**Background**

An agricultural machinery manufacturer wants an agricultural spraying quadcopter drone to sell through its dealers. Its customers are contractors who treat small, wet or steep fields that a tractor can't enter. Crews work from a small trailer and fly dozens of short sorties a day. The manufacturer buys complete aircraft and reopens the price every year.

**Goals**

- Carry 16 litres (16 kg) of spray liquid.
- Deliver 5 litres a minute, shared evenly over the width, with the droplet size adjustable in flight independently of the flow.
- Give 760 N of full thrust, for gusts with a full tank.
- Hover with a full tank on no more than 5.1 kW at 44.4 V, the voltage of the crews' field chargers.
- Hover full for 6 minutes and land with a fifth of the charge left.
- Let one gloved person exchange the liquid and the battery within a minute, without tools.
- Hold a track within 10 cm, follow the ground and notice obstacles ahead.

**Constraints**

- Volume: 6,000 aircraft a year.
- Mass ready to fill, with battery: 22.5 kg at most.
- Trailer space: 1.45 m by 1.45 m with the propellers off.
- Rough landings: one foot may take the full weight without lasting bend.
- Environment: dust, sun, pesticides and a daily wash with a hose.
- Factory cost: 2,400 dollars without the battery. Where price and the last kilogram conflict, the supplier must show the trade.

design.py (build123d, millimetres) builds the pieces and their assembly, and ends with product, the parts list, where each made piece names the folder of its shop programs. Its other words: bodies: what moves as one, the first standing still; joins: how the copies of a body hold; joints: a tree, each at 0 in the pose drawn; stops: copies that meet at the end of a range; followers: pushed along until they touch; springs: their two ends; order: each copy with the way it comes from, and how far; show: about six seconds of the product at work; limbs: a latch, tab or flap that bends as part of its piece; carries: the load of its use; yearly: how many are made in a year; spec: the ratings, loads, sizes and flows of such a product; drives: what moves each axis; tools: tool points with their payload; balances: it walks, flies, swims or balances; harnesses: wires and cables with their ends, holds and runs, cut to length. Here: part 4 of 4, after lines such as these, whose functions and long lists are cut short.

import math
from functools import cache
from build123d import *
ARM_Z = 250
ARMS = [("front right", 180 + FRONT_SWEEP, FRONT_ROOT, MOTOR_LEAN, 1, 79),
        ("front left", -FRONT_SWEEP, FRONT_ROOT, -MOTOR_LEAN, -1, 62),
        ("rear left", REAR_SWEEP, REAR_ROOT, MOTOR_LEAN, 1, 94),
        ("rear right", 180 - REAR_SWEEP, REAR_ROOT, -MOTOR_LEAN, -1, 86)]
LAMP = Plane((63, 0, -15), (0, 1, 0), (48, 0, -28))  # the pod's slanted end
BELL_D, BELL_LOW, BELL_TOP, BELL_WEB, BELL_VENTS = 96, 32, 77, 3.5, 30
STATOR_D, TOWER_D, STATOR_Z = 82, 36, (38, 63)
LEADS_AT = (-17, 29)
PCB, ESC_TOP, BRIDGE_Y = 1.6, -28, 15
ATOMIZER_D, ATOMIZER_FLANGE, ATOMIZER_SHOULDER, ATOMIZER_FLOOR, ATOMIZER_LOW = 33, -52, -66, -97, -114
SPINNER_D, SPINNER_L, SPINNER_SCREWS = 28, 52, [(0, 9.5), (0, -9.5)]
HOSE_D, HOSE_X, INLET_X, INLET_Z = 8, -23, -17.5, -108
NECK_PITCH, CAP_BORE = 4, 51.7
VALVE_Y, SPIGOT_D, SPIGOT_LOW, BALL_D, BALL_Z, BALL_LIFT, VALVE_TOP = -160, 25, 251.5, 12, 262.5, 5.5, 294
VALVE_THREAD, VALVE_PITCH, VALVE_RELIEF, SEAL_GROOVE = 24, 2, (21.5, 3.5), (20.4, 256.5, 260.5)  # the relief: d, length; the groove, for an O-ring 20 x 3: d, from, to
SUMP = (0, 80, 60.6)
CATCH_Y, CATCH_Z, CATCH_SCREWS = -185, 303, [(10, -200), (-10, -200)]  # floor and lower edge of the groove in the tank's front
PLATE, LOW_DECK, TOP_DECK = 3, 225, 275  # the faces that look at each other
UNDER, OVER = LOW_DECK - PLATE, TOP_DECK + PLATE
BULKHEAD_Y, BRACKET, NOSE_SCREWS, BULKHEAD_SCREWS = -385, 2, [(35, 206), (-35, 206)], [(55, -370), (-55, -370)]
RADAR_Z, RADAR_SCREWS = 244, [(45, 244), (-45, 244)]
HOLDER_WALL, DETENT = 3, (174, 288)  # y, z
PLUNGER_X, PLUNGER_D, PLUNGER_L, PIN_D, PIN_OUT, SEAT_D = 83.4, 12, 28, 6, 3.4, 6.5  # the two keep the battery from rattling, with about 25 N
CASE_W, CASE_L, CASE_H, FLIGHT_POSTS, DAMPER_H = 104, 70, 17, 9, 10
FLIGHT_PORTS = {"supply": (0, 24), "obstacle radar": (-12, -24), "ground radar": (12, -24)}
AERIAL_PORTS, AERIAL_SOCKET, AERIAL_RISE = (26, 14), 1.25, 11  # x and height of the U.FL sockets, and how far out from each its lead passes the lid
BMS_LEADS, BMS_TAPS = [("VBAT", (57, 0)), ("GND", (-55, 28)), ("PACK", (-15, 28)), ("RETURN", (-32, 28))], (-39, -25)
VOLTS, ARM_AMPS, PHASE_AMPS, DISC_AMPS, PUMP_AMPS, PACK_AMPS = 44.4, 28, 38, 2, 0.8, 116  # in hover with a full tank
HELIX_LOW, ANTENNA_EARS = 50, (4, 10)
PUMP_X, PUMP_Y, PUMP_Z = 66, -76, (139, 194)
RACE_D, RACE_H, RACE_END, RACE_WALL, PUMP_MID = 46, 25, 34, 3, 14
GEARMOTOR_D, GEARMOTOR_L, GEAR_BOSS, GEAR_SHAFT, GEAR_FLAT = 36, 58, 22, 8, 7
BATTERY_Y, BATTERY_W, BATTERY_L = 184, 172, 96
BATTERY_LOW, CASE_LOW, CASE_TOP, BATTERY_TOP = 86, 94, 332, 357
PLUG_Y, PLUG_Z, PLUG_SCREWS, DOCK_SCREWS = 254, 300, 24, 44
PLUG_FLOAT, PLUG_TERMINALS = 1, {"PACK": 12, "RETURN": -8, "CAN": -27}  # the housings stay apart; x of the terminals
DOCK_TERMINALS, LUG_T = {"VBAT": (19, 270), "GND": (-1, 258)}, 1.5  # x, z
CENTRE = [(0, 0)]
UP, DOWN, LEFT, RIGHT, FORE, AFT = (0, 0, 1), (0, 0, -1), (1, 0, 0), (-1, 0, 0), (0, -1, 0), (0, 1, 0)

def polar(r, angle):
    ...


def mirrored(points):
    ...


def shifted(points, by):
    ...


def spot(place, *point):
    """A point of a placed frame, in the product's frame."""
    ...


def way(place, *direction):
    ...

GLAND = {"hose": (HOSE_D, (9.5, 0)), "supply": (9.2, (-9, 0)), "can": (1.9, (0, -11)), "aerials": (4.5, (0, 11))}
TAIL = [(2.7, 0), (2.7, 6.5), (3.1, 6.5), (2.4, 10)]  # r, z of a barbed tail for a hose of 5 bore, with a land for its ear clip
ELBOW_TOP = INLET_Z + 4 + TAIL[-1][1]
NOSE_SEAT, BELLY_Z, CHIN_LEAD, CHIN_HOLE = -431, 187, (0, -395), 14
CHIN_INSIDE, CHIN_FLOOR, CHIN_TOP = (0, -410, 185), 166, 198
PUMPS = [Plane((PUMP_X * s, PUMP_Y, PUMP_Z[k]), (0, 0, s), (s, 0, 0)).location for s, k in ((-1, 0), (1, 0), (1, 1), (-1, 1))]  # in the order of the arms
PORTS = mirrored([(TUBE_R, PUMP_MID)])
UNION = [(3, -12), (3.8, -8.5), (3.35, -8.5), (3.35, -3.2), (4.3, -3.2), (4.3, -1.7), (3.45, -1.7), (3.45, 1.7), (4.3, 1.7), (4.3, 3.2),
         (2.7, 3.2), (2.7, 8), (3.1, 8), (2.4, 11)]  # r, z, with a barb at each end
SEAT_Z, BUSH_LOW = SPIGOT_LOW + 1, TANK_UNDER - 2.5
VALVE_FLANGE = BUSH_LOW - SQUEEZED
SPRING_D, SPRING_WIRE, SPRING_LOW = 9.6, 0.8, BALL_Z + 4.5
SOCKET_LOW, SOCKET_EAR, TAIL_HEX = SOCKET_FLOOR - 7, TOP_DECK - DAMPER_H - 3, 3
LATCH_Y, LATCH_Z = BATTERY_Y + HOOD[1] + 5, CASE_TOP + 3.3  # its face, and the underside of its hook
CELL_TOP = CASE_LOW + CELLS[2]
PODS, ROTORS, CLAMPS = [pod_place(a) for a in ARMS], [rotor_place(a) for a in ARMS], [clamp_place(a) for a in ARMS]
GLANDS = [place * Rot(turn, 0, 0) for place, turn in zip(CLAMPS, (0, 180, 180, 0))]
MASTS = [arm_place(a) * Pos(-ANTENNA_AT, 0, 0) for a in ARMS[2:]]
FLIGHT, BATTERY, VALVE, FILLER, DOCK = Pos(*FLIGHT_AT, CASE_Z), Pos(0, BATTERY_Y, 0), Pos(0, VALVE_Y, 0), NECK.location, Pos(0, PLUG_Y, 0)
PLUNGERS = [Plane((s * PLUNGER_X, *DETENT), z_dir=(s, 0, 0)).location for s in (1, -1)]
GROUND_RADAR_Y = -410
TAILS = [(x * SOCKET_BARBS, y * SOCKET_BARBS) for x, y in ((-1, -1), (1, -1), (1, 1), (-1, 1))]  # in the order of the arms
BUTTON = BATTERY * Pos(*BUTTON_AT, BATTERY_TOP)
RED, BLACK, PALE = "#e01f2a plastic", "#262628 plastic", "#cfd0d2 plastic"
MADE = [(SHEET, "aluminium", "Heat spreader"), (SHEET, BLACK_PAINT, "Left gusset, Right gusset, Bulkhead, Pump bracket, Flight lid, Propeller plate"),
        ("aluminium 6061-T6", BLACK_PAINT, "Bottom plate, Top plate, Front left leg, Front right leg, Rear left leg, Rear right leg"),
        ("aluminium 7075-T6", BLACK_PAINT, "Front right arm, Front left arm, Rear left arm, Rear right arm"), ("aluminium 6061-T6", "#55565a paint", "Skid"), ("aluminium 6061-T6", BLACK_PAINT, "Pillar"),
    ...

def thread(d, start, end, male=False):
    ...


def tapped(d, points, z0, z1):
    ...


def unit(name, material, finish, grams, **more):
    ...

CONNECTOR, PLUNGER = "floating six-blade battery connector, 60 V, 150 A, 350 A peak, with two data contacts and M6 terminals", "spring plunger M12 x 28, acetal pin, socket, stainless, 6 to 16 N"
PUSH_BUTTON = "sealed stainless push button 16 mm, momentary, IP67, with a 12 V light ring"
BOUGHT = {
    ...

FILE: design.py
    "Hub sleeve": unit("knurled compression limiter for M4, 15 long, for a 6.4 hole", "stainless steel", "stainless steel", 2.2),
    "Thermal pad": unit("self-adhesive insulating thermal gap pad 64 x 13 x 1, 6 W/mK", "acrylic rubber", "grey rubber", 2),
    "Spreader pad": unit("insulating thermal pad 51 x 75 x 0.5, glass-reinforced, 3 W/mK", "silicone", "grey rubber", 4),
    **{f"{name} potting": unit("soft two-part polyurethane potting compound, V0", "polyurethane rubber", "black rubber", grams) for name, grams in (("Controller", 28), ("Power", 62), ("Spray", 38))},
    "Power switch": unit(PUSH_BUTTON, "stainless steel 304", "stainless steel", 13.7, threads=[thread(16, (0, 0, 0), (0, 0, -15), True)]),
    "Power button": unit(PUSH_BUTTON, "stainless steel 304", "stainless steel", 2.3),
    "Power switch nut": unit(PUSH_BUTTON, "nickel brass", "nickel", 2.4, threads=tapped(16, CENTRE, 0, -3)),
    "RTK antenna": unit("multi-band GNSS helix antenna element 22 x 61, with lead", "FR4", "copper", 14),
    "Radio antenna": unit("2.4 GHz sleeve dipole element 12 x 56, with lead", "brass", "brass", 8),
    "Obstacle radar": unit("millimetre-wave obstacle radar module, IP67, CAN, 12 V 3 W", "PBT", BLACK, 140, threads=[thread(4, (x, BULKHEAD_Y, z), (x, BULKHEAD_Y - 8, z)) for x, z in RADAR_SCREWS]),
    "Ground radar": unit("millimetre-wave radar altimeter module, IP67, CAN, 12 V 1.5 W", "PBT", BLACK, 25),
    "Damper": unit("rubber buffer mount 10 x 10 M3, stud and tapped hole", "rubber NR", "black rubber", 3, threads=[thread(3, (0, 0, 0), (0, 0, -8), True), thread(3, (0, 0, DAMPER_H), (0, 0, DAMPER_H - 4))]),
    "Vent": unit("snap-in duckbill air inlet valve 6 mm, opens at 5 mbar, 10 l/min", "PP", PALE, 1),
    "Strainer": unit("weighted suction strainer 20 x 20, 50 mesh, for 12 mm hose", "stainless steel 316", "stainless steel", 25),
    "Plunger": unit(PLUNGER, "stainless steel", "stainless steel", 15.4, threads=[thread(PLUNGER_D, (0, 0, 0), (0, 0, PLUNGER_L), True)]),
    "Plunger nose": unit(PLUNGER, "acetal (POM)", PALE, 0.4),
    "Battery socket": unit(CONNECTOR, "PA6-GF30 V0 and copper", BLACK, 150, threads=tapped(4, mirrored([(DOCK_SCREWS, 0)]), OVER, OVER + 9) + [thread(6, (x, 0, z), (x, 0, z + 11)) for x, z in DOCK_TERMINALS.values()]),
    "Battery plug": unit(CONNECTOR, "PA6-GF30 V0 and copper", BLACK, 120, threads=tapped(4, mirrored([(PLUG_SCREWS, 0)]), BATTERY_TOP - 2.5, BATTERY_TOP - 11.5)),
    "Cells": unit("stack of 12 lithium polymer pouch cells, 44.4 V, 18 Ah, with heat spreaders, thermistor and leads", "lithium polymer", "aluminium", 4750),
}
PIECES = {name: {"folder": name.lower().replace(" ", "_"), "material": material, "finish": finish} for material, finish, names in MADE for name in names.split(", ")} | BOUGHT
PIECES["Outlet bush"]["threads"] = tapped(VALVE_THREAD, CENTRE, BUSH_LOW, VALVE_TOP)
PIECES["Valve body"]["threads"] = [thread(VALVE_THREAD, (0, 0, VALVE_FLANGE + VALVE_RELIEF[1]), (0, 0, VALVE_TOP), True)]


def some(name, first, last):
    return [f"{name}-{n}" for n in range(first, last + 1)]


def of(k, names, each=1):
    """The copies that belong to arm or pump k."""
    return [copy for name in names.split(", ") for copy in some(name, k * each + 1, (k + 1) * each)]


def put(names, direction, travel=40, place=Location()):
    return {"put": [names] if isinstance(names, str) else names, "from": way(place, *direction), "travel": travel}


def poured(name):
    return {"put": [name], "in_place": "poured"}


def group(name, first, *steps):
    return {"group": name, "steps": [{"put": [first]}, *steps]}


NAMES = [arm[0] for arm in ARMS]
TUBES, PROPELLERS = [f"{name.capitalize()} arm-1" for name in NAMES], ["Propeller CCW-1", "Propeller CW-1", "Propeller CCW-2", "Propeller CW-2"]
BODIES = {"frame": [],
          "tank": ["Tank-1", "Filler sieve-1", "Neck gasket-1", "Outlet bush-1", "Valve gasket-1", "Socket seal-1", "Valve body-1", "Valve cap-1", "Valve spring-1", "Strainer-1"],
          "cap": ["Tank cap-1", "Cap gasket-1", "Vent-1"], "valve ball": ["Valve ball-1"],
          "battery": [*of(0, "Battery case, Battery base, Battery head, Battery grip, Battery plug, Cells, Cell frame, Battery board"), *some("Battery screw", 1, 10), *some("Battery bumper", 1, 8),
                      *some("Battery board screw", 1, 4), *some("Connector screw", 3, 4), *of(0, "Hood floor, Power switch, Power switch nut, Heat spreader, Spreader pad"),
                      *of(0, "Spreader nut, Spreader screw, Case nut, Case screw", 4), *some("Battery gasket", 1, 2), *some("Bonded washer", 1, 6), "Breather-2"],
          "button": ["Power button-1"]}
LATCH_OPEN = 5.5
JOINTS = [{"name": "tank", "type": "slide", "on": "frame", "moves": "tank", "at": [0, 40, ARM_Z], "axis": UP, "range": [0, 225], "lifts_off": True, "comes_out": True},
          {"name": "cap", "type": "screw", "on": "tank", "moves": "cap", "at": spot(FILLER, 0, 0, 8), "axis": way(FILLER, *UP), "range": [0, 1260], "pitch": NECK_PITCH, "comes_out": True},
          {"name": "valve", "type": "slide", "on": "tank", "moves": "valve ball", "at": [0, VALVE_Y, BALL_Z], "axis": UP, "range": [-BALL_LIFT, 0]},
          {"name": "battery", "type": "slide", "on": "frame", "moves": "battery", "at": [0, BATTERY_Y, DETENT[1]], "axis": UP, "range": [0, 265], "lifts_off": True, "comes_out": True, "after": {"battery latch": LATCH_OPEN}},
          {"name": "button", "type": "slide", "on": "battery", "moves": "button", "at": spot(BUTTON, 0, 0, 2), "axis": DOWN, "range": [0, 2.5]}]
LIMBS = [{"name": "battery latch", "of": "Battery latch-1", "box": [[-25, LATCH_Y - 6, OVER + 8], [25, LATCH_Y + 20, LATCH_Z + 20]], "at": [0, LATCH_Y + 1.75, OVER + 8], "axis": RIGHT, "range": [0, LATCH_OPEN]},
         {"name": "tank catch", "of": "Tank catch-1", "box": [[-15, CATCH_Y - 10, OVER + 5], [15, CATCH_Y + 1, CATCH_Z + 15]], "at": [0, CATCH_Y - 5, OVER + 5], "axis": LEFT, "range": [0, 8]}]
JOINS = [*[[nut, "Bottom plate-1", "press"] for nut in some("Deck nut", 1, 2) + some("Standoff", 1, 8)], *[[nut, "Top plate-1", "press"] for nut in some("Deck nut", 3, 6) + some("Latch nut", 1, 4)],
         *[[nut, "Bulkhead-1", "press"] for nut in some("Deck nut", 7, 10)], *[[nut, "Pump bracket-1", "press"] for nut in some("Pump nut", 1, 12)],
         *[[rest, "Top plate-1", "glue"] for rest in some("Front tank pad", 1, 2)], ["Rear tank pad-1", "Left battery holder-1", "glue"], ["Rear tank pad-2", "Right battery holder-1", "glue"],
         ["Ground radar-1", "Chin-1", "glue"], ["Hatch-1", "Top plate-1", "snap"], ["Hood floor-1", "Battery head-1", "glue"], *[[nut, "Heat spreader-1", "press"] for nut in of(0, "Spreader nut, Case nut", 4)],
         ["Hood floor-1", "Battery plug-1", "glue"],  # a bead of sealant all round, as in the head's rebate
         ["Battery gasket-1", "Battery base-1", "glue"], ["Battery gasket-2", "Battery head-1", "glue"], ["Breather-2", "Battery base-1", "glue"],
         ["Flight gasket-1", "Flight lid-1", "glue"], ["Breather-1", "Flight lid-1", "glue"],
         *[[f"{name} potting-1", f"{name} {piece}-1", "glue"] for name in ("Power", "Spray") for piece in ("tray", "board")],
         *[[insert, "Canopy-1", "press"] for insert in some("Canopy insert", 1, 6)],
         *[[f"{a}-{n}", f"{b}-{n}", "glue"] for a, b in (("RTK antenna", "Radome"), ("Radio antenna", "Whip cover")) for n in (1, 2)],
         ["Outlet bush-1", "Tank-1", "weld"], ["Valve cap-1", "Valve body-1", "weld"], ["Strainer-1", "Tank-1", "rests"],
         ["Neck gasket-1", "Tank-1", "rests"],  # the cap clamps it and the sieve on the neck
         ["Neck gasket-1", "Filler sieve-1", "press"], ["Vent-1", "Tank cap-1", "snap"], *[[grommet, "Bottom plate-1", "snap"] for grommet in some("Hose grommet", 1, 2)], ["Cap gasket-1", "Tank cap-1", "press"],
         *[[f"Foot half-{n}", on, "glue"] for n, on in enumerate(["Skid-1"] * 2 + ["Skid-2"] * 2 + of(0, "Front left leg, Rear left leg, Front right leg, Rear right leg"), 1)],
         ["Cells-1", "Battery base-1", "glue"], ["Cell frame-1", "Cells-1", "glue"], *[[guard, "Battery case-1", "glue"] for guard in some("Battery bumper", 1, 8)]]
DRIVES = []
for k, name in enumerate(NAMES):
    n = k + 1
    BODIES[f"rotor {name}"] = [PROPELLERS[k], *of(k, "Bell, Magnet ring, Motor shaft, Inner spacer, Retainer, Retainer screw, Propeller plate"), *of(k, "Bearing inner ring", 2), *of(k, "Propeller screw, Hub sleeve", 4)]
    BODIES[f"disc {name}"] = of(k, "Disc motor shaft, Disc, Disc nut") + of(k, "Disc washer", 2)
    BODIES[f"pump {name}"] = [f"Pump motor shaft-{n}", *of(k, "Rotor half", 2), *of(k, "Roller, Roller pin", 3)]
    for kind, place, z, motor, rated, peak, rpm in (("rotor", PODS[k], 46, "Stator, Magnet ring", 5.6, 9, 3300), ("disc", PODS[k], ATOMIZER_FLOOR + 15, "Disc motor, Disc motor shaft", 0.05, 0.06, 16000),
                                                    ("pump", PUMPS[k], -6, "Pump motor, Pump motor shaft", 0.6, 0.8, 400)):
        JOINTS.append({"name": f"{kind} {name}", "type": "hinge", "on": "frame", "moves": f"{kind} {name}", "at": spot(place, 0, 0, z), "axis": way(place, *UP)})
        DRIVES.append({"joint": f"{kind} {name}", "by": of(k, motor), "rated": rated, "peak": peak, "speed": 6 * rpm, "brake": False})
    JOINS += [[*of(k, "Stator, Motor base"), "glue"], [*of(k, "Magnet ring, Bell"), "glue"], [*of(k, "Motor shaft, Bell"), "press"], [f"Arm gland-{n}", TUBES[k], "press"], [*of(k, "Controller potting, Controller sink"), "glue"],
              [*of(k, "Controller potting, Speed controller"), "glue"], [*of(k, "Thermal pad, Controller sink"), "glue"], *[[sleeve, PROPELLERS[k], "press"] for sleeve in of(k, "Hub sleeve", 4)],
              [f"Mount cap-{n}", TUBES[k], "clamp"], *[[pin, half, "press"] for pin in of(k, "Roller pin", 3) + [f"Pump motor shaft-{n}"] for half in of(k, "Rotor half", 2)],
              *[[union, f"Pump tube-{n}", "press"] for union in of(k, "Union", 2)],
              [*of(k, "Retainer screw, Motor shaft"), "glue"]]  # high-strength thread-locker, as the motor turns either way
for n, place in enumerate(PLUNGERS, 1):
    JOINS.append([f"Radome-{n}", TUBES[n + 1], "clamp"])
    BODIES[f"detent {n}"] = [f"Plunger nose-{n}"]
    JOINTS.append({"name": f"detent {n}", "type": "slide", "on": "frame", "moves": f"detent {n}", "at": spot(place, 0, 0, 2), "axis": way(place, *UP), "range": [round(PIN_OUT - 4, 1), PIN_OUT]})


def arm_steps(k):
    """An arm is built on the bench, with its pod still open on one side for the wiring."""
    n, pod, lamp = k + 1, PODS[k], PODS[k] * LAMP.location
    fit = lambda names, direction, travel=50: put(names, direction, travel, pod)
    bearing = lambda i: [f"Bearing outer ring-{2 * k + i}", f"Bearing inner ring-{2 * k + i}"]
    antennas = [group(f"{cover} {k - 1}", f"{cover}-{k - 1}", put(f"{element}-{k - 1}", side, 130)) for cover, element, side in (("Radome", "RTK antenna", DOWN), ("Whip cover", "Radio antenna", UP))]
    mast = [put(f"@Whip cover {k - 1}", DOWN), put(f"@Radome {k - 1}", UP), put(of(k - 2, "Antenna screw", 2), UP)]
    return [*antennas * (k > 1),
            group(f"bell {n}", f"Bell-{n}", fit(f"Magnet ring-{n}", DOWN), fit(f"Motor shaft-{n}", UP, 60)),
            group(f"motor {n}", f"Motor base-{n}", fit(bearing(2), DOWN), fit(f"Outer spacer-{n}", DOWN), fit(f"Inner spacer-{n}", DOWN), fit(bearing(1), DOWN), fit(f"Stator-{n}", UP), fit(f"@bell {n}", UP, 60),
                  fit(f"Retainer-{n}", DOWN), fit(f"Retainer screw-{n}", DOWN), fit(f"Wave washer-{n}", DOWN), fit(f"Motor mount-{n}", DOWN), fit(of(k, "Motor screw", 4), DOWN)),
            group(f"lamp {n}", f"Lens-{n}", put(f"Lamp board-{n}", DOWN, 20, lamp), put(of(k, "Lamp screw", 2), DOWN, 20, lamp)),
            group(f"atomizer {n}", f"Atomizer housing-{n}", fit(f"Shaft seal-{n}", UP, 60), fit(of(k, "Disc motor, Disc motor shaft"), UP, 90), fit(of(k, "Sealing washer", 2), DOWN),
                  fit(of(k, "Disc motor screw", 2), DOWN), fit(f"Elbow-{n}", RIGHT)),
            group(f"controller {n}", f"Controller sink-{n}", fit(f"Thermal pad-{n}", UP), fit(f"Speed controller-{n}", UP), fit(of(k, "Sink screw", 3), UP)),
            group(f"propeller {n}", PROPELLERS[k], fit(of(k, "Hub sleeve", 4), UP)),
            group(f"arm {n}", TUBES[k], fit(f"@motor {n}", UP), fit(f"Mount cap-{n}", DOWN), fit(of(k, "Pinch screw", 4), DOWN), fit(f"@controller {n}", DOWN),
                  fit(of(k, "Controller screw", 4), DOWN), fit(f"Arm gland-{n}", RIGHT), *mast * (k > 1), fit(f"Left pod shell-{n}", AFT, 70), fit(f"Pod screw-{n}", AFT), fit(f"Pod bumper-{n}", FORE, 100),
                  fit(f"@lamp {n}", FORE, 100), fit(of(k, "Corner screw", 2), AFT), fit(f"@atomizer {n}", DOWN), fit(of(k, "Atomizer screw", 4)[::2], DOWN))]


def closing_steps(k):
    fit = lambda names, direction, travel=40: put(names, direction, travel, PODS[k])
    upper, lower = of(k, "Disc washer", 2)
    return [poured(f"Controller potting-{k + 1}"), fit(f"Right pod shell-{k + 1}", (0, -1, 0.02), 70), fit([f"Pod screw-{k + 5}", *of(k + 4, "Corner screw", 2)], FORE), fit(of(k, "Atomizer screw", 4)[1::2], DOWN),
            *[fit(name, DOWN) for name in (upper, f"Disc-{k + 1}", lower, f"Disc nut-{k + 1}")]]


def pump_steps(k):
    n, fit = k + 1, lambda names, direction=UP, travel=40: put(names, direction, travel, PUMPS[k])
    return [group(f"pump rotor {n}", f"Rotor half-{2 * n - 1}", fit(of(k, "Roller pin", 3)), fit(of(k, "Roller", 3)), fit(f"Rotor half-{2 * n}")),
            group(f"pump tube {n}", f"Pump tube-{n}", fit(of(k, "Union", 2), AFT)),
            group(f"pump {n}", f"Pump race-{n}", fit(of(k, "Pump motor, Pump motor shaft"), DOWN), fit(of(k, "Gearbox screw", 4)), fit(f"@pump tube {n}"), fit(f"@pump rotor {n}"), fit(f"Pump cover-{n}"))]


ORDER = [
    *[step for k in range(4) for step in arm_steps(k) + pump_steps(k)],
    group("pumps", "Pump bracket-1", *[put(of(k, "Pump nut", 3), DOWN, 10, PUMPS[k]) for k in range(4)],
          *[step for k in range(4) for step in (put(f"@pump {k + 1}", UP, 70, PUMPS[k]), put(of(k, "Pump screw", 3), UP, 40, PUMPS[k]))]),
    group("radar", "Bulkhead-1", put(some("Deck nut", 7, 8), DOWN, 10), put(some("Deck nut", 9, 10), AFT), put("Obstacle radar-1", FORE), put(some("Deck screw", 9, 10), AFT)),
    group("flight computer", "Flight case-1", put("Flight board-1", UP), put(some("Board screw", 1, 4), UP)),
    group("flight lid", "Flight lid-1", put("Flight gasket-1", DOWN), put("Breather-1", UP)),
    *[group(f"{name.lower()} module", f"{name} tray-1", put(f"{name} board-1", UP), poured(f"{name} potting-1")) for name in ("Power", "Spray")],  # the battery leads are soldered in first
    group("socket", "Tank socket-1", put(some("Hose tail", 1, 4), DOWN)),
    group("deck", "Top plate-1", put(some("Deck nut", 3, 6) + some("Latch nut", 1, 4), DOWN), put(some("Damper", 5, 6), DOWN), put(some("Damper nut", 5, 6), UP), put("@socket", DOWN),
          put(some("Socket screw", 1, 2), DOWN), put("Tank catch-1", UP), put(some("Latch screw", 1, 2), UP), put("Battery socket-1", UP, 50), put(some("Connector screw", 1, 2), DOWN),
          put(some("Damper", 1, 4), UP), put(some("Damper nut", 1, 4), DOWN), put(some("Front tank pad", 1, 2), UP)),
    group("canopy", "Canopy-1", put(some("Canopy insert", 1, 6), DOWN, 20)),
    group("chin", "Chin-1", put("Ground radar-1", UP)),
    group("nose", "Nose-1", put("@chin", DOWN), put(some("Chin screw", 1, 2), UP)),
    group("valve", "Valve body-1", put("Valve ball-1", UP), put("Valve spring-1", UP), put("Valve cap-1", UP), put("Valve gasket-1", UP), put("Socket seal-1", DOWN)),
    group("cap", "Tank cap-1", put("Vent-1", DOWN, 30, FILLER), put("Cap gasket-1", DOWN, 30, FILLER)),
    group("sieve", "Filler sieve-1", put("Neck gasket-1", DOWN, 60, FILLER)),
    group("tank", "Tank-1", put("Outlet bush-1", DOWN), {"put": ["Strainer-1"], "path": [[0, 0, 255], [0, VALVE_Y - SUMP[1], 0], [0, 0, -295]]},  # fed in on its hose
          put("@valve", DOWN), put("@sieve", UP, 60, FILLER), put("@cap", UP, 30, FILLER) | {"lead": NECK_PITCH, "at": spot(FILLER, 0, 0, 0)}),
    group("switch", "Heat spreader-1", put(some("Spreader nut", 1, 4), DOWN), put(some("Case nut", 1, 2), FORE, 10), put(some("Case nut", 3, 4), AFT, 10), put("Spreader pad-1", UP), put("Battery board-1", UP),
          put(some("Spreader screw", 1, 4), UP)),
    group("cells", "Battery base-1", put("Breather-2", DOWN), put("Battery gasket-1", UP), put("Cells-1", UP), put("Cell frame-1", UP), put("@switch", UP), put(some("Battery board screw", 1, 4), UP)),
    group("battery head", "Battery head-1", put("Battery plug-1", DOWN), put(some("Bonded washer", 5, 6), UP), put(some("Connector screw", 3, 4), UP), put("Battery grip-1", UP), put(some("Battery screw", 9, 10), UP),
          put(["Power switch-1", "Power button-1"], UP), put("Power switch nut-1", DOWN), put("Hood floor-1", DOWN), put("Battery gasket-2", DOWN)),
    group("battery", "Battery case-1", put("@cells", DOWN, 220), put(some("Battery screw", 1, 4), DOWN), put(some("Bonded washer", 1, 2), AFT), put(some("Case screw", 1, 2), AFT),
          put(some("Bonded washer", 3, 4), FORE), put(some("Case screw", 3, 4), FORE), put("@battery head", UP), put(some("Battery screw", 5, 8), UP),
          put(some("Battery bumper", 1, 4), DOWN), put(some("Battery bumper", 5, 8), UP)),
    {"put": ["Bottom plate-1"]}, put(some("Deck nut", 1, 2), UP), put(some("Standoff", 1, 8), DOWN), put(some("Hose grommet", 1, 2), UP),
    put(of(0, "Front left leg, Front right leg, Rear left leg, Rear right leg"), DOWN), put(some("Leg bolt", 1, 4), UP), put(some("Frame nut", 17, 20), DOWN, 12),
    put(some("Skid", 1, 2), UP, 20), put(some("Foot half", 1, 4), UP, 20), put(some("Foot half", 5, 8), DOWN), put(some("Foot screw", 1, 8), DOWN),
    put("@power module", UP), put("@spray module", UP), put(some("Tray screw", 1, 8), UP), put("Well-1", UP), put(["Side wall-1", "Side wall-2", "Tail wall-1", "Tail wall-2", "Rear wall-1"], UP),
    put(["Left gusset-1", "Right gusset-1"], DOWN), put(some("Wall screw", 1, 14), DOWN), put("@pumps", DOWN), put(some("Deck screw", 1, 2), DOWN),
    put(some("Arm clamp", 1, 8)[::2], UP), *[put(f"@arm {n}", UP, 60) for n in (1, 2, 3, 4)], put(some("Arm clamp", 1, 8)[1::2], UP),
    put(some("Pillar", 1, 6), UP), put("@deck", UP, 60), put(of(0, "Front arm bolt, Arm bolt", 8) + some("Pillar bolt", 1, 6), UP, 75), put(some("Frame nut", 1, 16) + some("Frame nut", 21, 26), DOWN, 12),
    put(some("Terminal screw", 1, 2), DOWN, 70), put("Hatch-1", UP),
    put(some("Wall screw", 15, 24), UP), put(["Left battery holder-1", "Right battery holder-1"], UP), put(some("Wall screw", 25, 28), UP), put(some("Rear tank pad", 1, 2), UP, 80),
    put("@radar", DOWN), put("@flight computer", UP), put(some("Board screw", 5, 8), UP), put("@flight lid", UP), put(some("Lid screw", 1, 6), UP),
    put(["Left trim-1", "Right trim-1"], UP), put(some("Deck screw", 3, 8), UP, 15),
    *[step for k in range(4) for step in closing_steps(k)],
    {"put": ["@canopy"], "path": [[0, -18, 22], [0, -18, 120]]}, put("Left cheek-1", (0.5, -1, 0), 120), put("Right cheek-1", (-0.5, -1, 0), 120), put(some("Canopy screw", 1, 6), DOWN, 20),
    put("@nose", (0, -1, -0.56), 180), put(some("Nose screw", 1, 2), FORE, 60),
    put("@tank", UP, 350), put("@battery", UP, 340), put("Battery latch-1", (0, 1, 0.3)), put(some("Latch screw", 3, 4), UP, 80), put(of(0, "Plunger, Plunger nose"), LEFT, 55), put(of(1, "Plunger, Plunger nose"), RIGHT, 55),
    *[put(names, UP, 40, PODS[k]) for k in range(4) for names in (f"@propeller {k + 1}", f"Propeller plate-{k + 1}", of(k, "Propeller screw", 4))],
]


# ---------------------------------------------------------------- wiring and hoses
# 44.4 V, 116 A in hover, 313 A at full thrust: cells > battery board (2 x 200 A fuse, precharge and switch in the plus, shunt) > battery plug and socket > ring lugs > power board
#   lift motor, 28 A each (38 in its phases) and 85 A for seconds, limited by its shunts and not by a fuse, as on any aircraft: XT90 > arm supply > bridge > motor leads
#   atomizer, 2 A each: 4 A fuse > DRV8313 on the speed controller > atomizer leads
#   pump, 0.8 A each: 5 A fuse > spray supply > 2 A fuse on the spray board > pump cable, with speed, tacho and direction wires
# 12 V, 0.7 A: converter on the power board > flight supply > flight board (5 V, 3.3 V) > the two radar cables
# 12 V, 0.15 A: converter on each speed controller > gate drivers, and two transistors > lamp leads
# The speed controllers, the power board and the spray board are potted, the flight case is gasketed, and their signal plugs are sealed (JST JWPF, IPX7)
# On a speed controller CAN has two ways (its ground is the arm's supply lead), the atomizer three, and the lamp four, one of them blanked: no lead fits another's socket
# One CAN bus joins all boards and the radars. The remote control disarms the drives; the battery's button switches the pack on and off, and its ring blinks the charge.

CAN = [("CAN_H", "AWG26 white", 0.05), ("CAN_L", "AWG26 blue", 0.05)]
LINK = [("+12V", "AWG24 red", 0.7), ("GND", "AWG24 black", 0.7), *CAN]
PHASES = [("U", "yellow"), ("V", "blue"), ("W", "black")]
HEAVY = {"VBAT": "AWG4 silicone red", "PACK": "AWG4 silicone red", "GND": "AWG4 silicone black", "RETURN": "AWG4 silicone black"}


def socket(board, number, **more):
    return {"board": board, "ref": f"J{number}", **more}


def end(copy, by, point, out, place=Location(), row=(1, 0, 0), **more):
    return {"on": copy, "by": by, "at": spot(place, *point), "out": way(place, *out), "row": way(place, *row), **more}


def along(place, *points):
    return [spot(place, *point) for point in points]


def sided(side, *points):
    return [[side * x, y, z] for x, y, z in points]


def in_gland(k, bore):
    return {"gland": {"by": f"Arm gland-{k + 1}", "at": spot(GLANDS[k], -1, *GLAND[bore][1]), "along": way(GLANDS[k], 1, 0, 0)}}


def loom(name, after, a, via, b, wires, cover=None, holds=None, pins=None):
    """Wires from a to b, pin to pin; via: free lengths, holds and points on the way."""
    return {"name": name, "after": after, "ends": {"a": a, "b": b}, "holds": holds or {}, "runs": [{"via": ["a", *via, "b"], **({"cover": cover} if cover else {})}],
            "wires": [[net, f"a.{pins[n - 1] if pins else n}", f"b.{n}", size, amps] for n, (net, size, amps) in enumerate(wires, 1)]}


def hose(name, after, a, b, runs, holds=None, d=HOSE_D, colour="white"):
    # Each end has an ear clip, which isn't drawn
    return {"name": name, "after": after, "ends": {"a": a, "b": b}, "holds": holds or {}, "runs": runs, "cables": [{"kind": f"{colour} PU hose {d}x{d - 3}", "d": d, "from": "a", "to": "b"}]}


def tape(copy, point, direction):
    return {"by": "tape", "on": copy, "at": point, "along": direction}


def pod_wiring(k):
    n, pod, esc = k + 1, PODS[k], f"Speed controller-{k + 1}"
    return [loom(f"Motor leads {n}", f"Controller screw-{4 * n}", end(f"Stator-{n}", "lead", (*LEADS_AT, STATOR_Z[0] - 2), (0, 0, -1), pod, pitch=5.5), [66], socket(esc, 2),
                 [(phase, "AWG10 silicone black", PHASE_AMPS) for phase in "UVW"]),
            loom(f"Lamp leads {n}", f"@lamp {n}", socket(esc, 4), [65, *along(pod, (33, 13, 6), (43, 4, 2))], socket(f"Lamp board-{n}", 1, out=way(pod * LAMP.location, 0, 0, -1)),
                 [("+12V", "AWG26 yellow", 0.04), ("RED", "AWG26 red", 0.02), ("GREEN", "AWG26 green", 0.02)]),
            loom(f"Atomizer leads {n}", f"@atomizer {n}", end(f"Disc motor-{n}", "lead", (6, -6, ATOMIZER_FLOOR + SPINNER_L), (0, 0, 1), pod, (0.7, 0.7, 0)),
                 [120, *along(pod, (18, -18, -38), (30, -31, -36), (34.5, -35.5, -29), (33, -35, -4), (25, -31, 6))], socket(esc, 5),
                 [(f"DISC_{phase}", f"AWG24 silicone {colour}", DISC_AMPS) for phase, colour in PHASES])]


def arm_wiring(k, side, rear):
    n, pod, esc = k + 1, PODS[k], f"Speed controller-{k + 1}"
    to_supply, to_can = ([(134, -92, 244)], [(70, -110, 256), (122, -110, 250)]) if rear else ([], [(50, -126, 256)])
    return [loom(f"Arm supply {n}", f"@arm {n}", socket("Power board-1", 3 + k), [(34, 61)[rear], *sided(side, *to_supply), "gland", ARMS[k][2] + 66, *along(pod, (-60, 11 * side, -4), (0, 10 * side, -3))], socket(esc, 1),
                 [("VBAT", "AWG12 silicone red", ARM_AMPS), ("GND", "AWG12 silicone black", ARM_AMPS)], "twisted", in_gland(k, "supply"), (2, 1)),
            loom(f"Arm CAN {n}", f"@arm {n}", socket("Power board-1", 7 + k, fitted_in_place=True), [(110, 140)[rear], *sided(side, *to_can), "gland", ARMS[k][2] + 70, *along(pod, (-60, -10, 10), (10, -10, 9))],
                 socket(esc, 3), CAN, "twisted", in_gland(k, "can"))]


def spray_line(k, side, rear):
    """From the tank's socket through a pump to its atomizer; the lower pumps feed the front arms."""
    n, pod = k + 1, PODS[k]
    unions = [end(f"Union-{2 * k + i}", "fitting", (x, RACE_END - 1.45 + UNION[-1][1], z), (0, 1, 0), PUMPS[k]) for i, (x, z) in enumerate(PORTS, 1)]
    outlet, inlet = unions[::side]
    barb, level = spot(VALVE, *TAILS[k], SOCKET_LOW - TAIL_HEX - TAIL[-1][1]), inlet["at"][2]
    riser = [(100, -152, 205), (130, -142, 211), (143, -118, 230)] if rear else [(68, -148, 163), (48, -165, 192), (47, -169, 223)]
    shoulder = {"shoulder": {"by": f"Atomizer housing-{n}", "at": spot(pod, HOSE_X, 0, ATOMIZER_SHOULDER + 1), "along": way(pod, 0, 0, -1)}}
    lane, leaves = (18, 180) if rear else (26, 145)
    lead = end(f"Pump motor-{n}", "lead", (side * lane, *shifted([polar(GEARMOTOR_D / 2, leaves)], (PUMP_Y, PUMP_Z[rear]))[0]), (0, *polar(1, leaves)))
    return [hose(f"Suction hose {n}", "@deck", end(f"Hose tail-{n}", "fitting", barb, (0, 0, -1)), inlet, [["a", (193, 135)[rear], *sided(side, (10, barb[1], level + 25), (50, -156, level)), "b"]], colour="black"),
            hose(f"Delivery hose {n}", f"@arm {n}", outlet, end(f"Elbow-{n}", "fitting", (HOSE_X, 0, ELBOW_TOP), (0, 0, 1), pod),
                 [{"via": ["a", (160, 205)[rear], *sided(side, *riser), "gland"], "cover": "braid"}, ["gland", ARMS[k][2] + 42, *along(pod, (-70, 0, 11), (-34, 0, 3), (HOSE_X, 0, -24)), "shoulder", 29, "b"]],
                 in_gland(k, "hose") | shoulder),
            loom(f"Pump cable {n}", "Deck screw-2", socket("Spray board-1", 2 + k, keyed=f"sleeve with {n} rings"),
                 [100, *sided(side, (lane, -248, 258), (lane, -224, 226)), "tape", (150, 112)[rear], *sided(side, (lane, -150, 210), (lane, -116, 197))], lead,
                 [(f"VPUMP_{n}", "AWG24 red", PUMP_AMPS), ("GND", "AWG24 black", PUMP_AMPS), (f"SPEED_{n}", "AWG26 white", 0.01), (f"TURNS_{n}", "AWG26 yellow", 0.01),
                  (f"DIRECTION_{n}", "AWG26 green", 0.01)], "braid",
                 {"tape": tape("Bottom plate-1", [side * lane, -196, UNDER - 2.1], [0, 1, 0])})]


def aerial_leads(n, side):
    mast, gland = MASTS[n - 1], GLANDS[n + 1]
    for i, (name, up) in enumerate((("RTK antenna", 1), ("Radio antenna", -1))):
        x, y = side * (AERIAL_PORTS[i] + AERIAL_RISE), FLIGHT_PORTS["supply"][1]
        yield {"name": f"{name} lead {n}", "after": "@flight computer", "holds": {"tape": tape("Top plate-1", [x, -232.2, TOP_DECK + 1.5], [0, 0, -1])},
               "ends": {"a": end("Flight board-1", "U.FL", (side * AERIAL_PORTS[i], y, FLIGHT_POSTS + PCB + AERIAL_SOCKET), UP, FLIGHT, AFT, exit=[side, 0, 0], keyed="label"),
                        "b": end(f"{name}-{n}", "lead", (0, 0, up * HELIX_LOW), (0, 0, -up), mast)},
               "runs": [["a", 85, *along(FLIGHT, (x, y, CASE_H + 1), (x, y + 2, CASE_H + 9)), [x, -248, 316], "tape", 535,
                         *sided(side, (34, -205, 266), (46, -142, 269), (118, -112, 264)), *along(gland, *[(u, *GLAND["aerials"][1]) for u in (-10, 0, 12)]),
                         *along(mast, (-25, 0, up * 6), (-1, 0, up * 19)), "b"]],
               "cables": [{"kind": "coax 1.13", "d": 1.13, "from": "a", "to": "b"}]}


def battery_lead(name, side, z, r, free, last, number, wires, cover=None):
    """From the battery's socket round the tank's well to the power board; r: half the lead's width."""
    holds = {"wall": tape(f"Tail wall-{1 if side > 0 else 2}", [side * (138.9 - r), 130, z], [side * 0.25, -0.97, 0]), "well": tape("Well-1", [side * (126.7 + 0.75 * r), -38 - 0.66 * r, z], [side * -0.66, -0.75, 0])}
    via = [free, *sided(side, (62, 252, z), (93, 238.5, z), (103, 205, z)), "wall", 182, *sided(side, (138, 89, z), (147, 48, z), (148, 10, z)), "well", *last]
    if side > 0:
        x, face = DOCK_TERMINALS[wires[0][0]]
        first = end("Battery socket-1", "ring M6", (x, PLUG_Y, face), LEFT, row=DOWN, after="@deck")
    else:
        first = end("Battery socket-1", "JST PH 2", (-30, PLUG_Y, z + 3), RIGHT, row=AFT)
    return loom(name, "Pillar-6", first, via, socket("Power board-1", number), wires, cover, holds)


RADAR_PLUG = (0, -316, UNDER - 5.6)  # behind the nose, where a hand parts it before the nose comes off
BALANCE = [(f"CELL_{k}", "AWG24 silicone white", 0.1) for k in range(13)] + [("NTC", "AWG26 blue", 0.01), ("GND", "AWG26 black", 0.01)]
HARNESSES = [
    *[harness for k, side in enumerate((-1, 1, 1, -1)) for harness in pod_wiring(k) + arm_wiring(k, side, k > 1) + spray_line(k, side, k > 1)], *aerial_leads(1, 1), *aerial_leads(2, -1),
    battery_lead("Battery plus", 1, 266, 4.3, 190, [165, [95, -70, 267], [33, -72, 267]], 1, [("VBAT", HEAVY["VBAT"], PACK_AMPS)]),
    battery_lead("Battery minus", 1, 254, 4.3, 210, [118, [95, -70, 256], [66, -72, 257]], 2, [("GND", HEAVY["GND"], PACK_AMPS)]),
    battery_lead("Battery data", -1, 260, 1, 205, [95, [-95, -66, 260]], 13, CAN, "twisted"),
    loom("Spray supply", "Tray screw-8", socket("Power board-1", 12), [205, [22, -138, 256], [24, -160, 250], [24, -190, 254], [4, -255, 268]], socket("Spray board-1", 1),
         [*[("VSPRAY", "AWG24 red", 2 * PUMP_AMPS)] * 2, CAN[0], *[("GND", "AWG24 black", 2 * PUMP_AMPS)] * 2, CAN[1]], "twisted"),
    loom("Flight supply", "Lid screw-6", socket("Power board-1", 11), [150, [-22, -135, 256], [-24, -160, 251], [-24, -185, 255], "tape", 85, [0, -248, 324]], socket("Flight board-1", 1), LINK, "twisted",
         {"tape": tape("Top plate-1", [-6, -231.4, TOP_DECK + 1.5], [0, 0, 1])}),
    loom("Obstacle radar cable", "Lid screw-6", socket("Flight board-1", 2), [135, [-12, -334, 322], [-9, -353, 276]], end("Obstacle radar-1", "lead", (0, BULKHEAD_Y, RADAR_Z), (0, 1, 0)), LINK, "twisted"),
    loom("Ground radar cable", "Lid screw-6", socket("Flight board-1", 3), [85, [12, -327, 326], "tape", 140, [30, -348, 232], [58, -338, 212], [56, -320, 213]],
         end("Bottom plate-1", "M8 4", RADAR_PLUG, LEFT, row=AFT, mates="Ground radar lead.a"), LINK, "twisted", {"tape": tape("Top plate-1", [14, -338.6, TOP_DECK + 1.5], [0, 0, -1])}),
    loom("Ground radar lead", "@nose", end("Bottom plate-1", "M8 4", RADAR_PLUG, RIGHT, row=AFT, mates="Ground radar cable.b"), [140, [-46, -326, 213], [-20, -370, 206], [0, -392, 200], [*CHIN_LEAD, BELLY_Z - 1]],
         end("Ground radar-1", "lead", (0, GROUND_RADAR_Y + 10, CHIN_FLOOR + 7), (0, 0.6, 0.8)), LINK, "twisted"),
    hose("Dip hose", "Strainer-1", end("Valve cap-1", "fitting", (0, VALVE_Y, VALVE_TOP + 12), (0, 0, 1)), end("Strainer-1", "fitting", (*SUMP[:2], SUMP[2] + 20), (0, 0, 1)),
         [["a", 440, [0, -115, 352], [0, -15, 290], [0, 70, 150], "b"]], d=12),
    *[loom(f"Cell lead {n}", "Battery board screw-4", end("Cells-1", "lead", (*at, CELL_TOP), (0, 0, 1), BATTERY), [15], socket("Battery board-1", n, out=[0, 0, -1]), [(net, HEAVY[net], PACK_AMPS)])
      for n, (net, at) in enumerate(BMS_LEADS[:2], 1)],
    loom("Cell taps", "Battery board screw-4", end("Cells-1", "lead", (BMS_TAPS[0], -35.5, CELL_TOP), (0, 0, 1), BATTERY, pitch=2),
         [65, *along(BATTERY, (BMS_TAPS[0], -38, 300), (BMS_TAPS[0], -32, 314))], socket("Battery board-1", 5), BALANCE),
    *[loom(f"Plug lead {n - 2}", "Case screw-4", socket("Battery board-1", n), [102], end("Battery plug-1", "solder", (PLUG_TERMINALS[net], -12, 343), (0, -1, 0), DOCK), [(net, HEAVY[net], PACK_AMPS)])
      for n, (net, _) in enumerate(BMS_LEADS[2:], 3)],
    loom("Plug data", "Case screw-4", socket("Battery board-1", 6), [105, *along(BATTERY, (-50, 22, 312), (-38, 38, 335))], end("Battery plug-1", "solder", (PLUG_TERMINALS["CAN"], -12, 343), (0, -1, 0), DOCK), CAN, "twisted"),
    loom("Button leads", "Case screw-4", socket("Battery board-1", 7), [80, *along(BATTERY, (-68, 6, 318), (-56, 8, 318), (-54, 22, 306))],
         end("Power switch-1", "solder", (0, 0, -33), DOWN, BUTTON, pins={str(n): spot(BUTTON, x, y, -33) for n, (x, y) in enumerate(((-4, 0), (0, 0), (0, -4), (0, 4)), 1)}),
         [("KEY", "AWG26 white", 0.01), ("PRESS", "AWG26 blue", 0.01), ("+12V", "AWG26 red", 0.02), ("GAUGE", "AWG26 black", 0.02)]),
]

def running(rotors, discs=0, pumps=0):
    """Turns of each kind of axis, each rotor in its own direction; the discs turn the way that tightens their nuts.
    The right pumps face the other way and are reversed by their direction wires, so that all four deliver at their upper ports."""
    return {f"{kind} {arm[0]}": 360 * turns for arm in ARMS for kind, turns in (("rotor", rotors * arm[4]), ("disc", -discs), ("pump", pumps if "left" in arm[0] else -pumps))}


product = {
    "name": "Crop-spraying quadcopter, 16 litres",
    "yearly": 6000,
    "pieces": PIECES,
    "bodies": BODIES,
    "joins": JOINS,
    "joints": JOINTS,
    "drives": DRIVES,
    "stops": [{"joint": "tank", "at": 0, "between": ["Tank-1", "Rear tank pad-1"]}, {"joint": "battery", "at": 0, "between": ["Battery head-1", "Left battery holder-1"]}],
    "limbs": LIMBS,
    "followers": [{"joint": "valve", "between": ["Valve ball-1", "Tank socket-1"], "toward": -1}, {"joint": "tank catch", "between": ["tank catch", "Tank-1"], "toward": -1},
                  *[{"joint": f"detent {n}", "between": [f"Plunger nose-{n}", "Battery case-1", "Battery base-1"], "toward": -1} for n in (1, 2)]],
    "springs": [{"copy": "Valve spring-1", "from": ["tank", [0, VALVE_Y, VALVE_TOP]], "to": ["valve ball", [0, VALVE_Y, SPRING_LOW]]}],
    "tools": [{"on": "Tank-1", "at": [0, 0, 270], "payload_kg": 16}],
    "carries": [{"on": ["Tank-1"], "newtons": 157}],
    "balances": True,
    "harnesses": HARNESSES,
    "order": ORDER,
    "show": [{"move": {"battery latch": LATCH_OPEN}, "seconds": 0.2}, {"move": {"tank": 150, "battery": 160}, "seconds": 0.7}, {"move": {"tank": 0, "battery": 0}, "seconds": 0.7},
             {"move": {"battery latch": 0, "button": 2.5}, "seconds": 0.2}, {"move": {"button": 0}, "seconds": 0.1}, {"light": True, "seconds": 0.2},
             {"move": running(2), "seconds": 1.2, "steady": True}, {"move": running(12, 14, 4), "seconds": 3.4, "steady": True}],
    "spec": {"grams": 22500, "volts": VOLTS, "watts": 5100,
             "loads": [{"on": f"Bell-{n}", "newtons": 190, "way": way(pod, *UP), "at": spot(pod, 0, 0, BELL_TOP)} for n, pod in enumerate(PODS, 1)],  # full thrust
             "flows": [{"of": "water", "bar": 0.1, "in": [0, VALVE_Y, VALVE_TOP + 10], "out": [0, VALVE_Y + 3, SPIGOT_LOW + 0.5], "open": {"valve": 0}, "shut": {"valve": -BALL_LIFT}, "bore": 2}]},
}
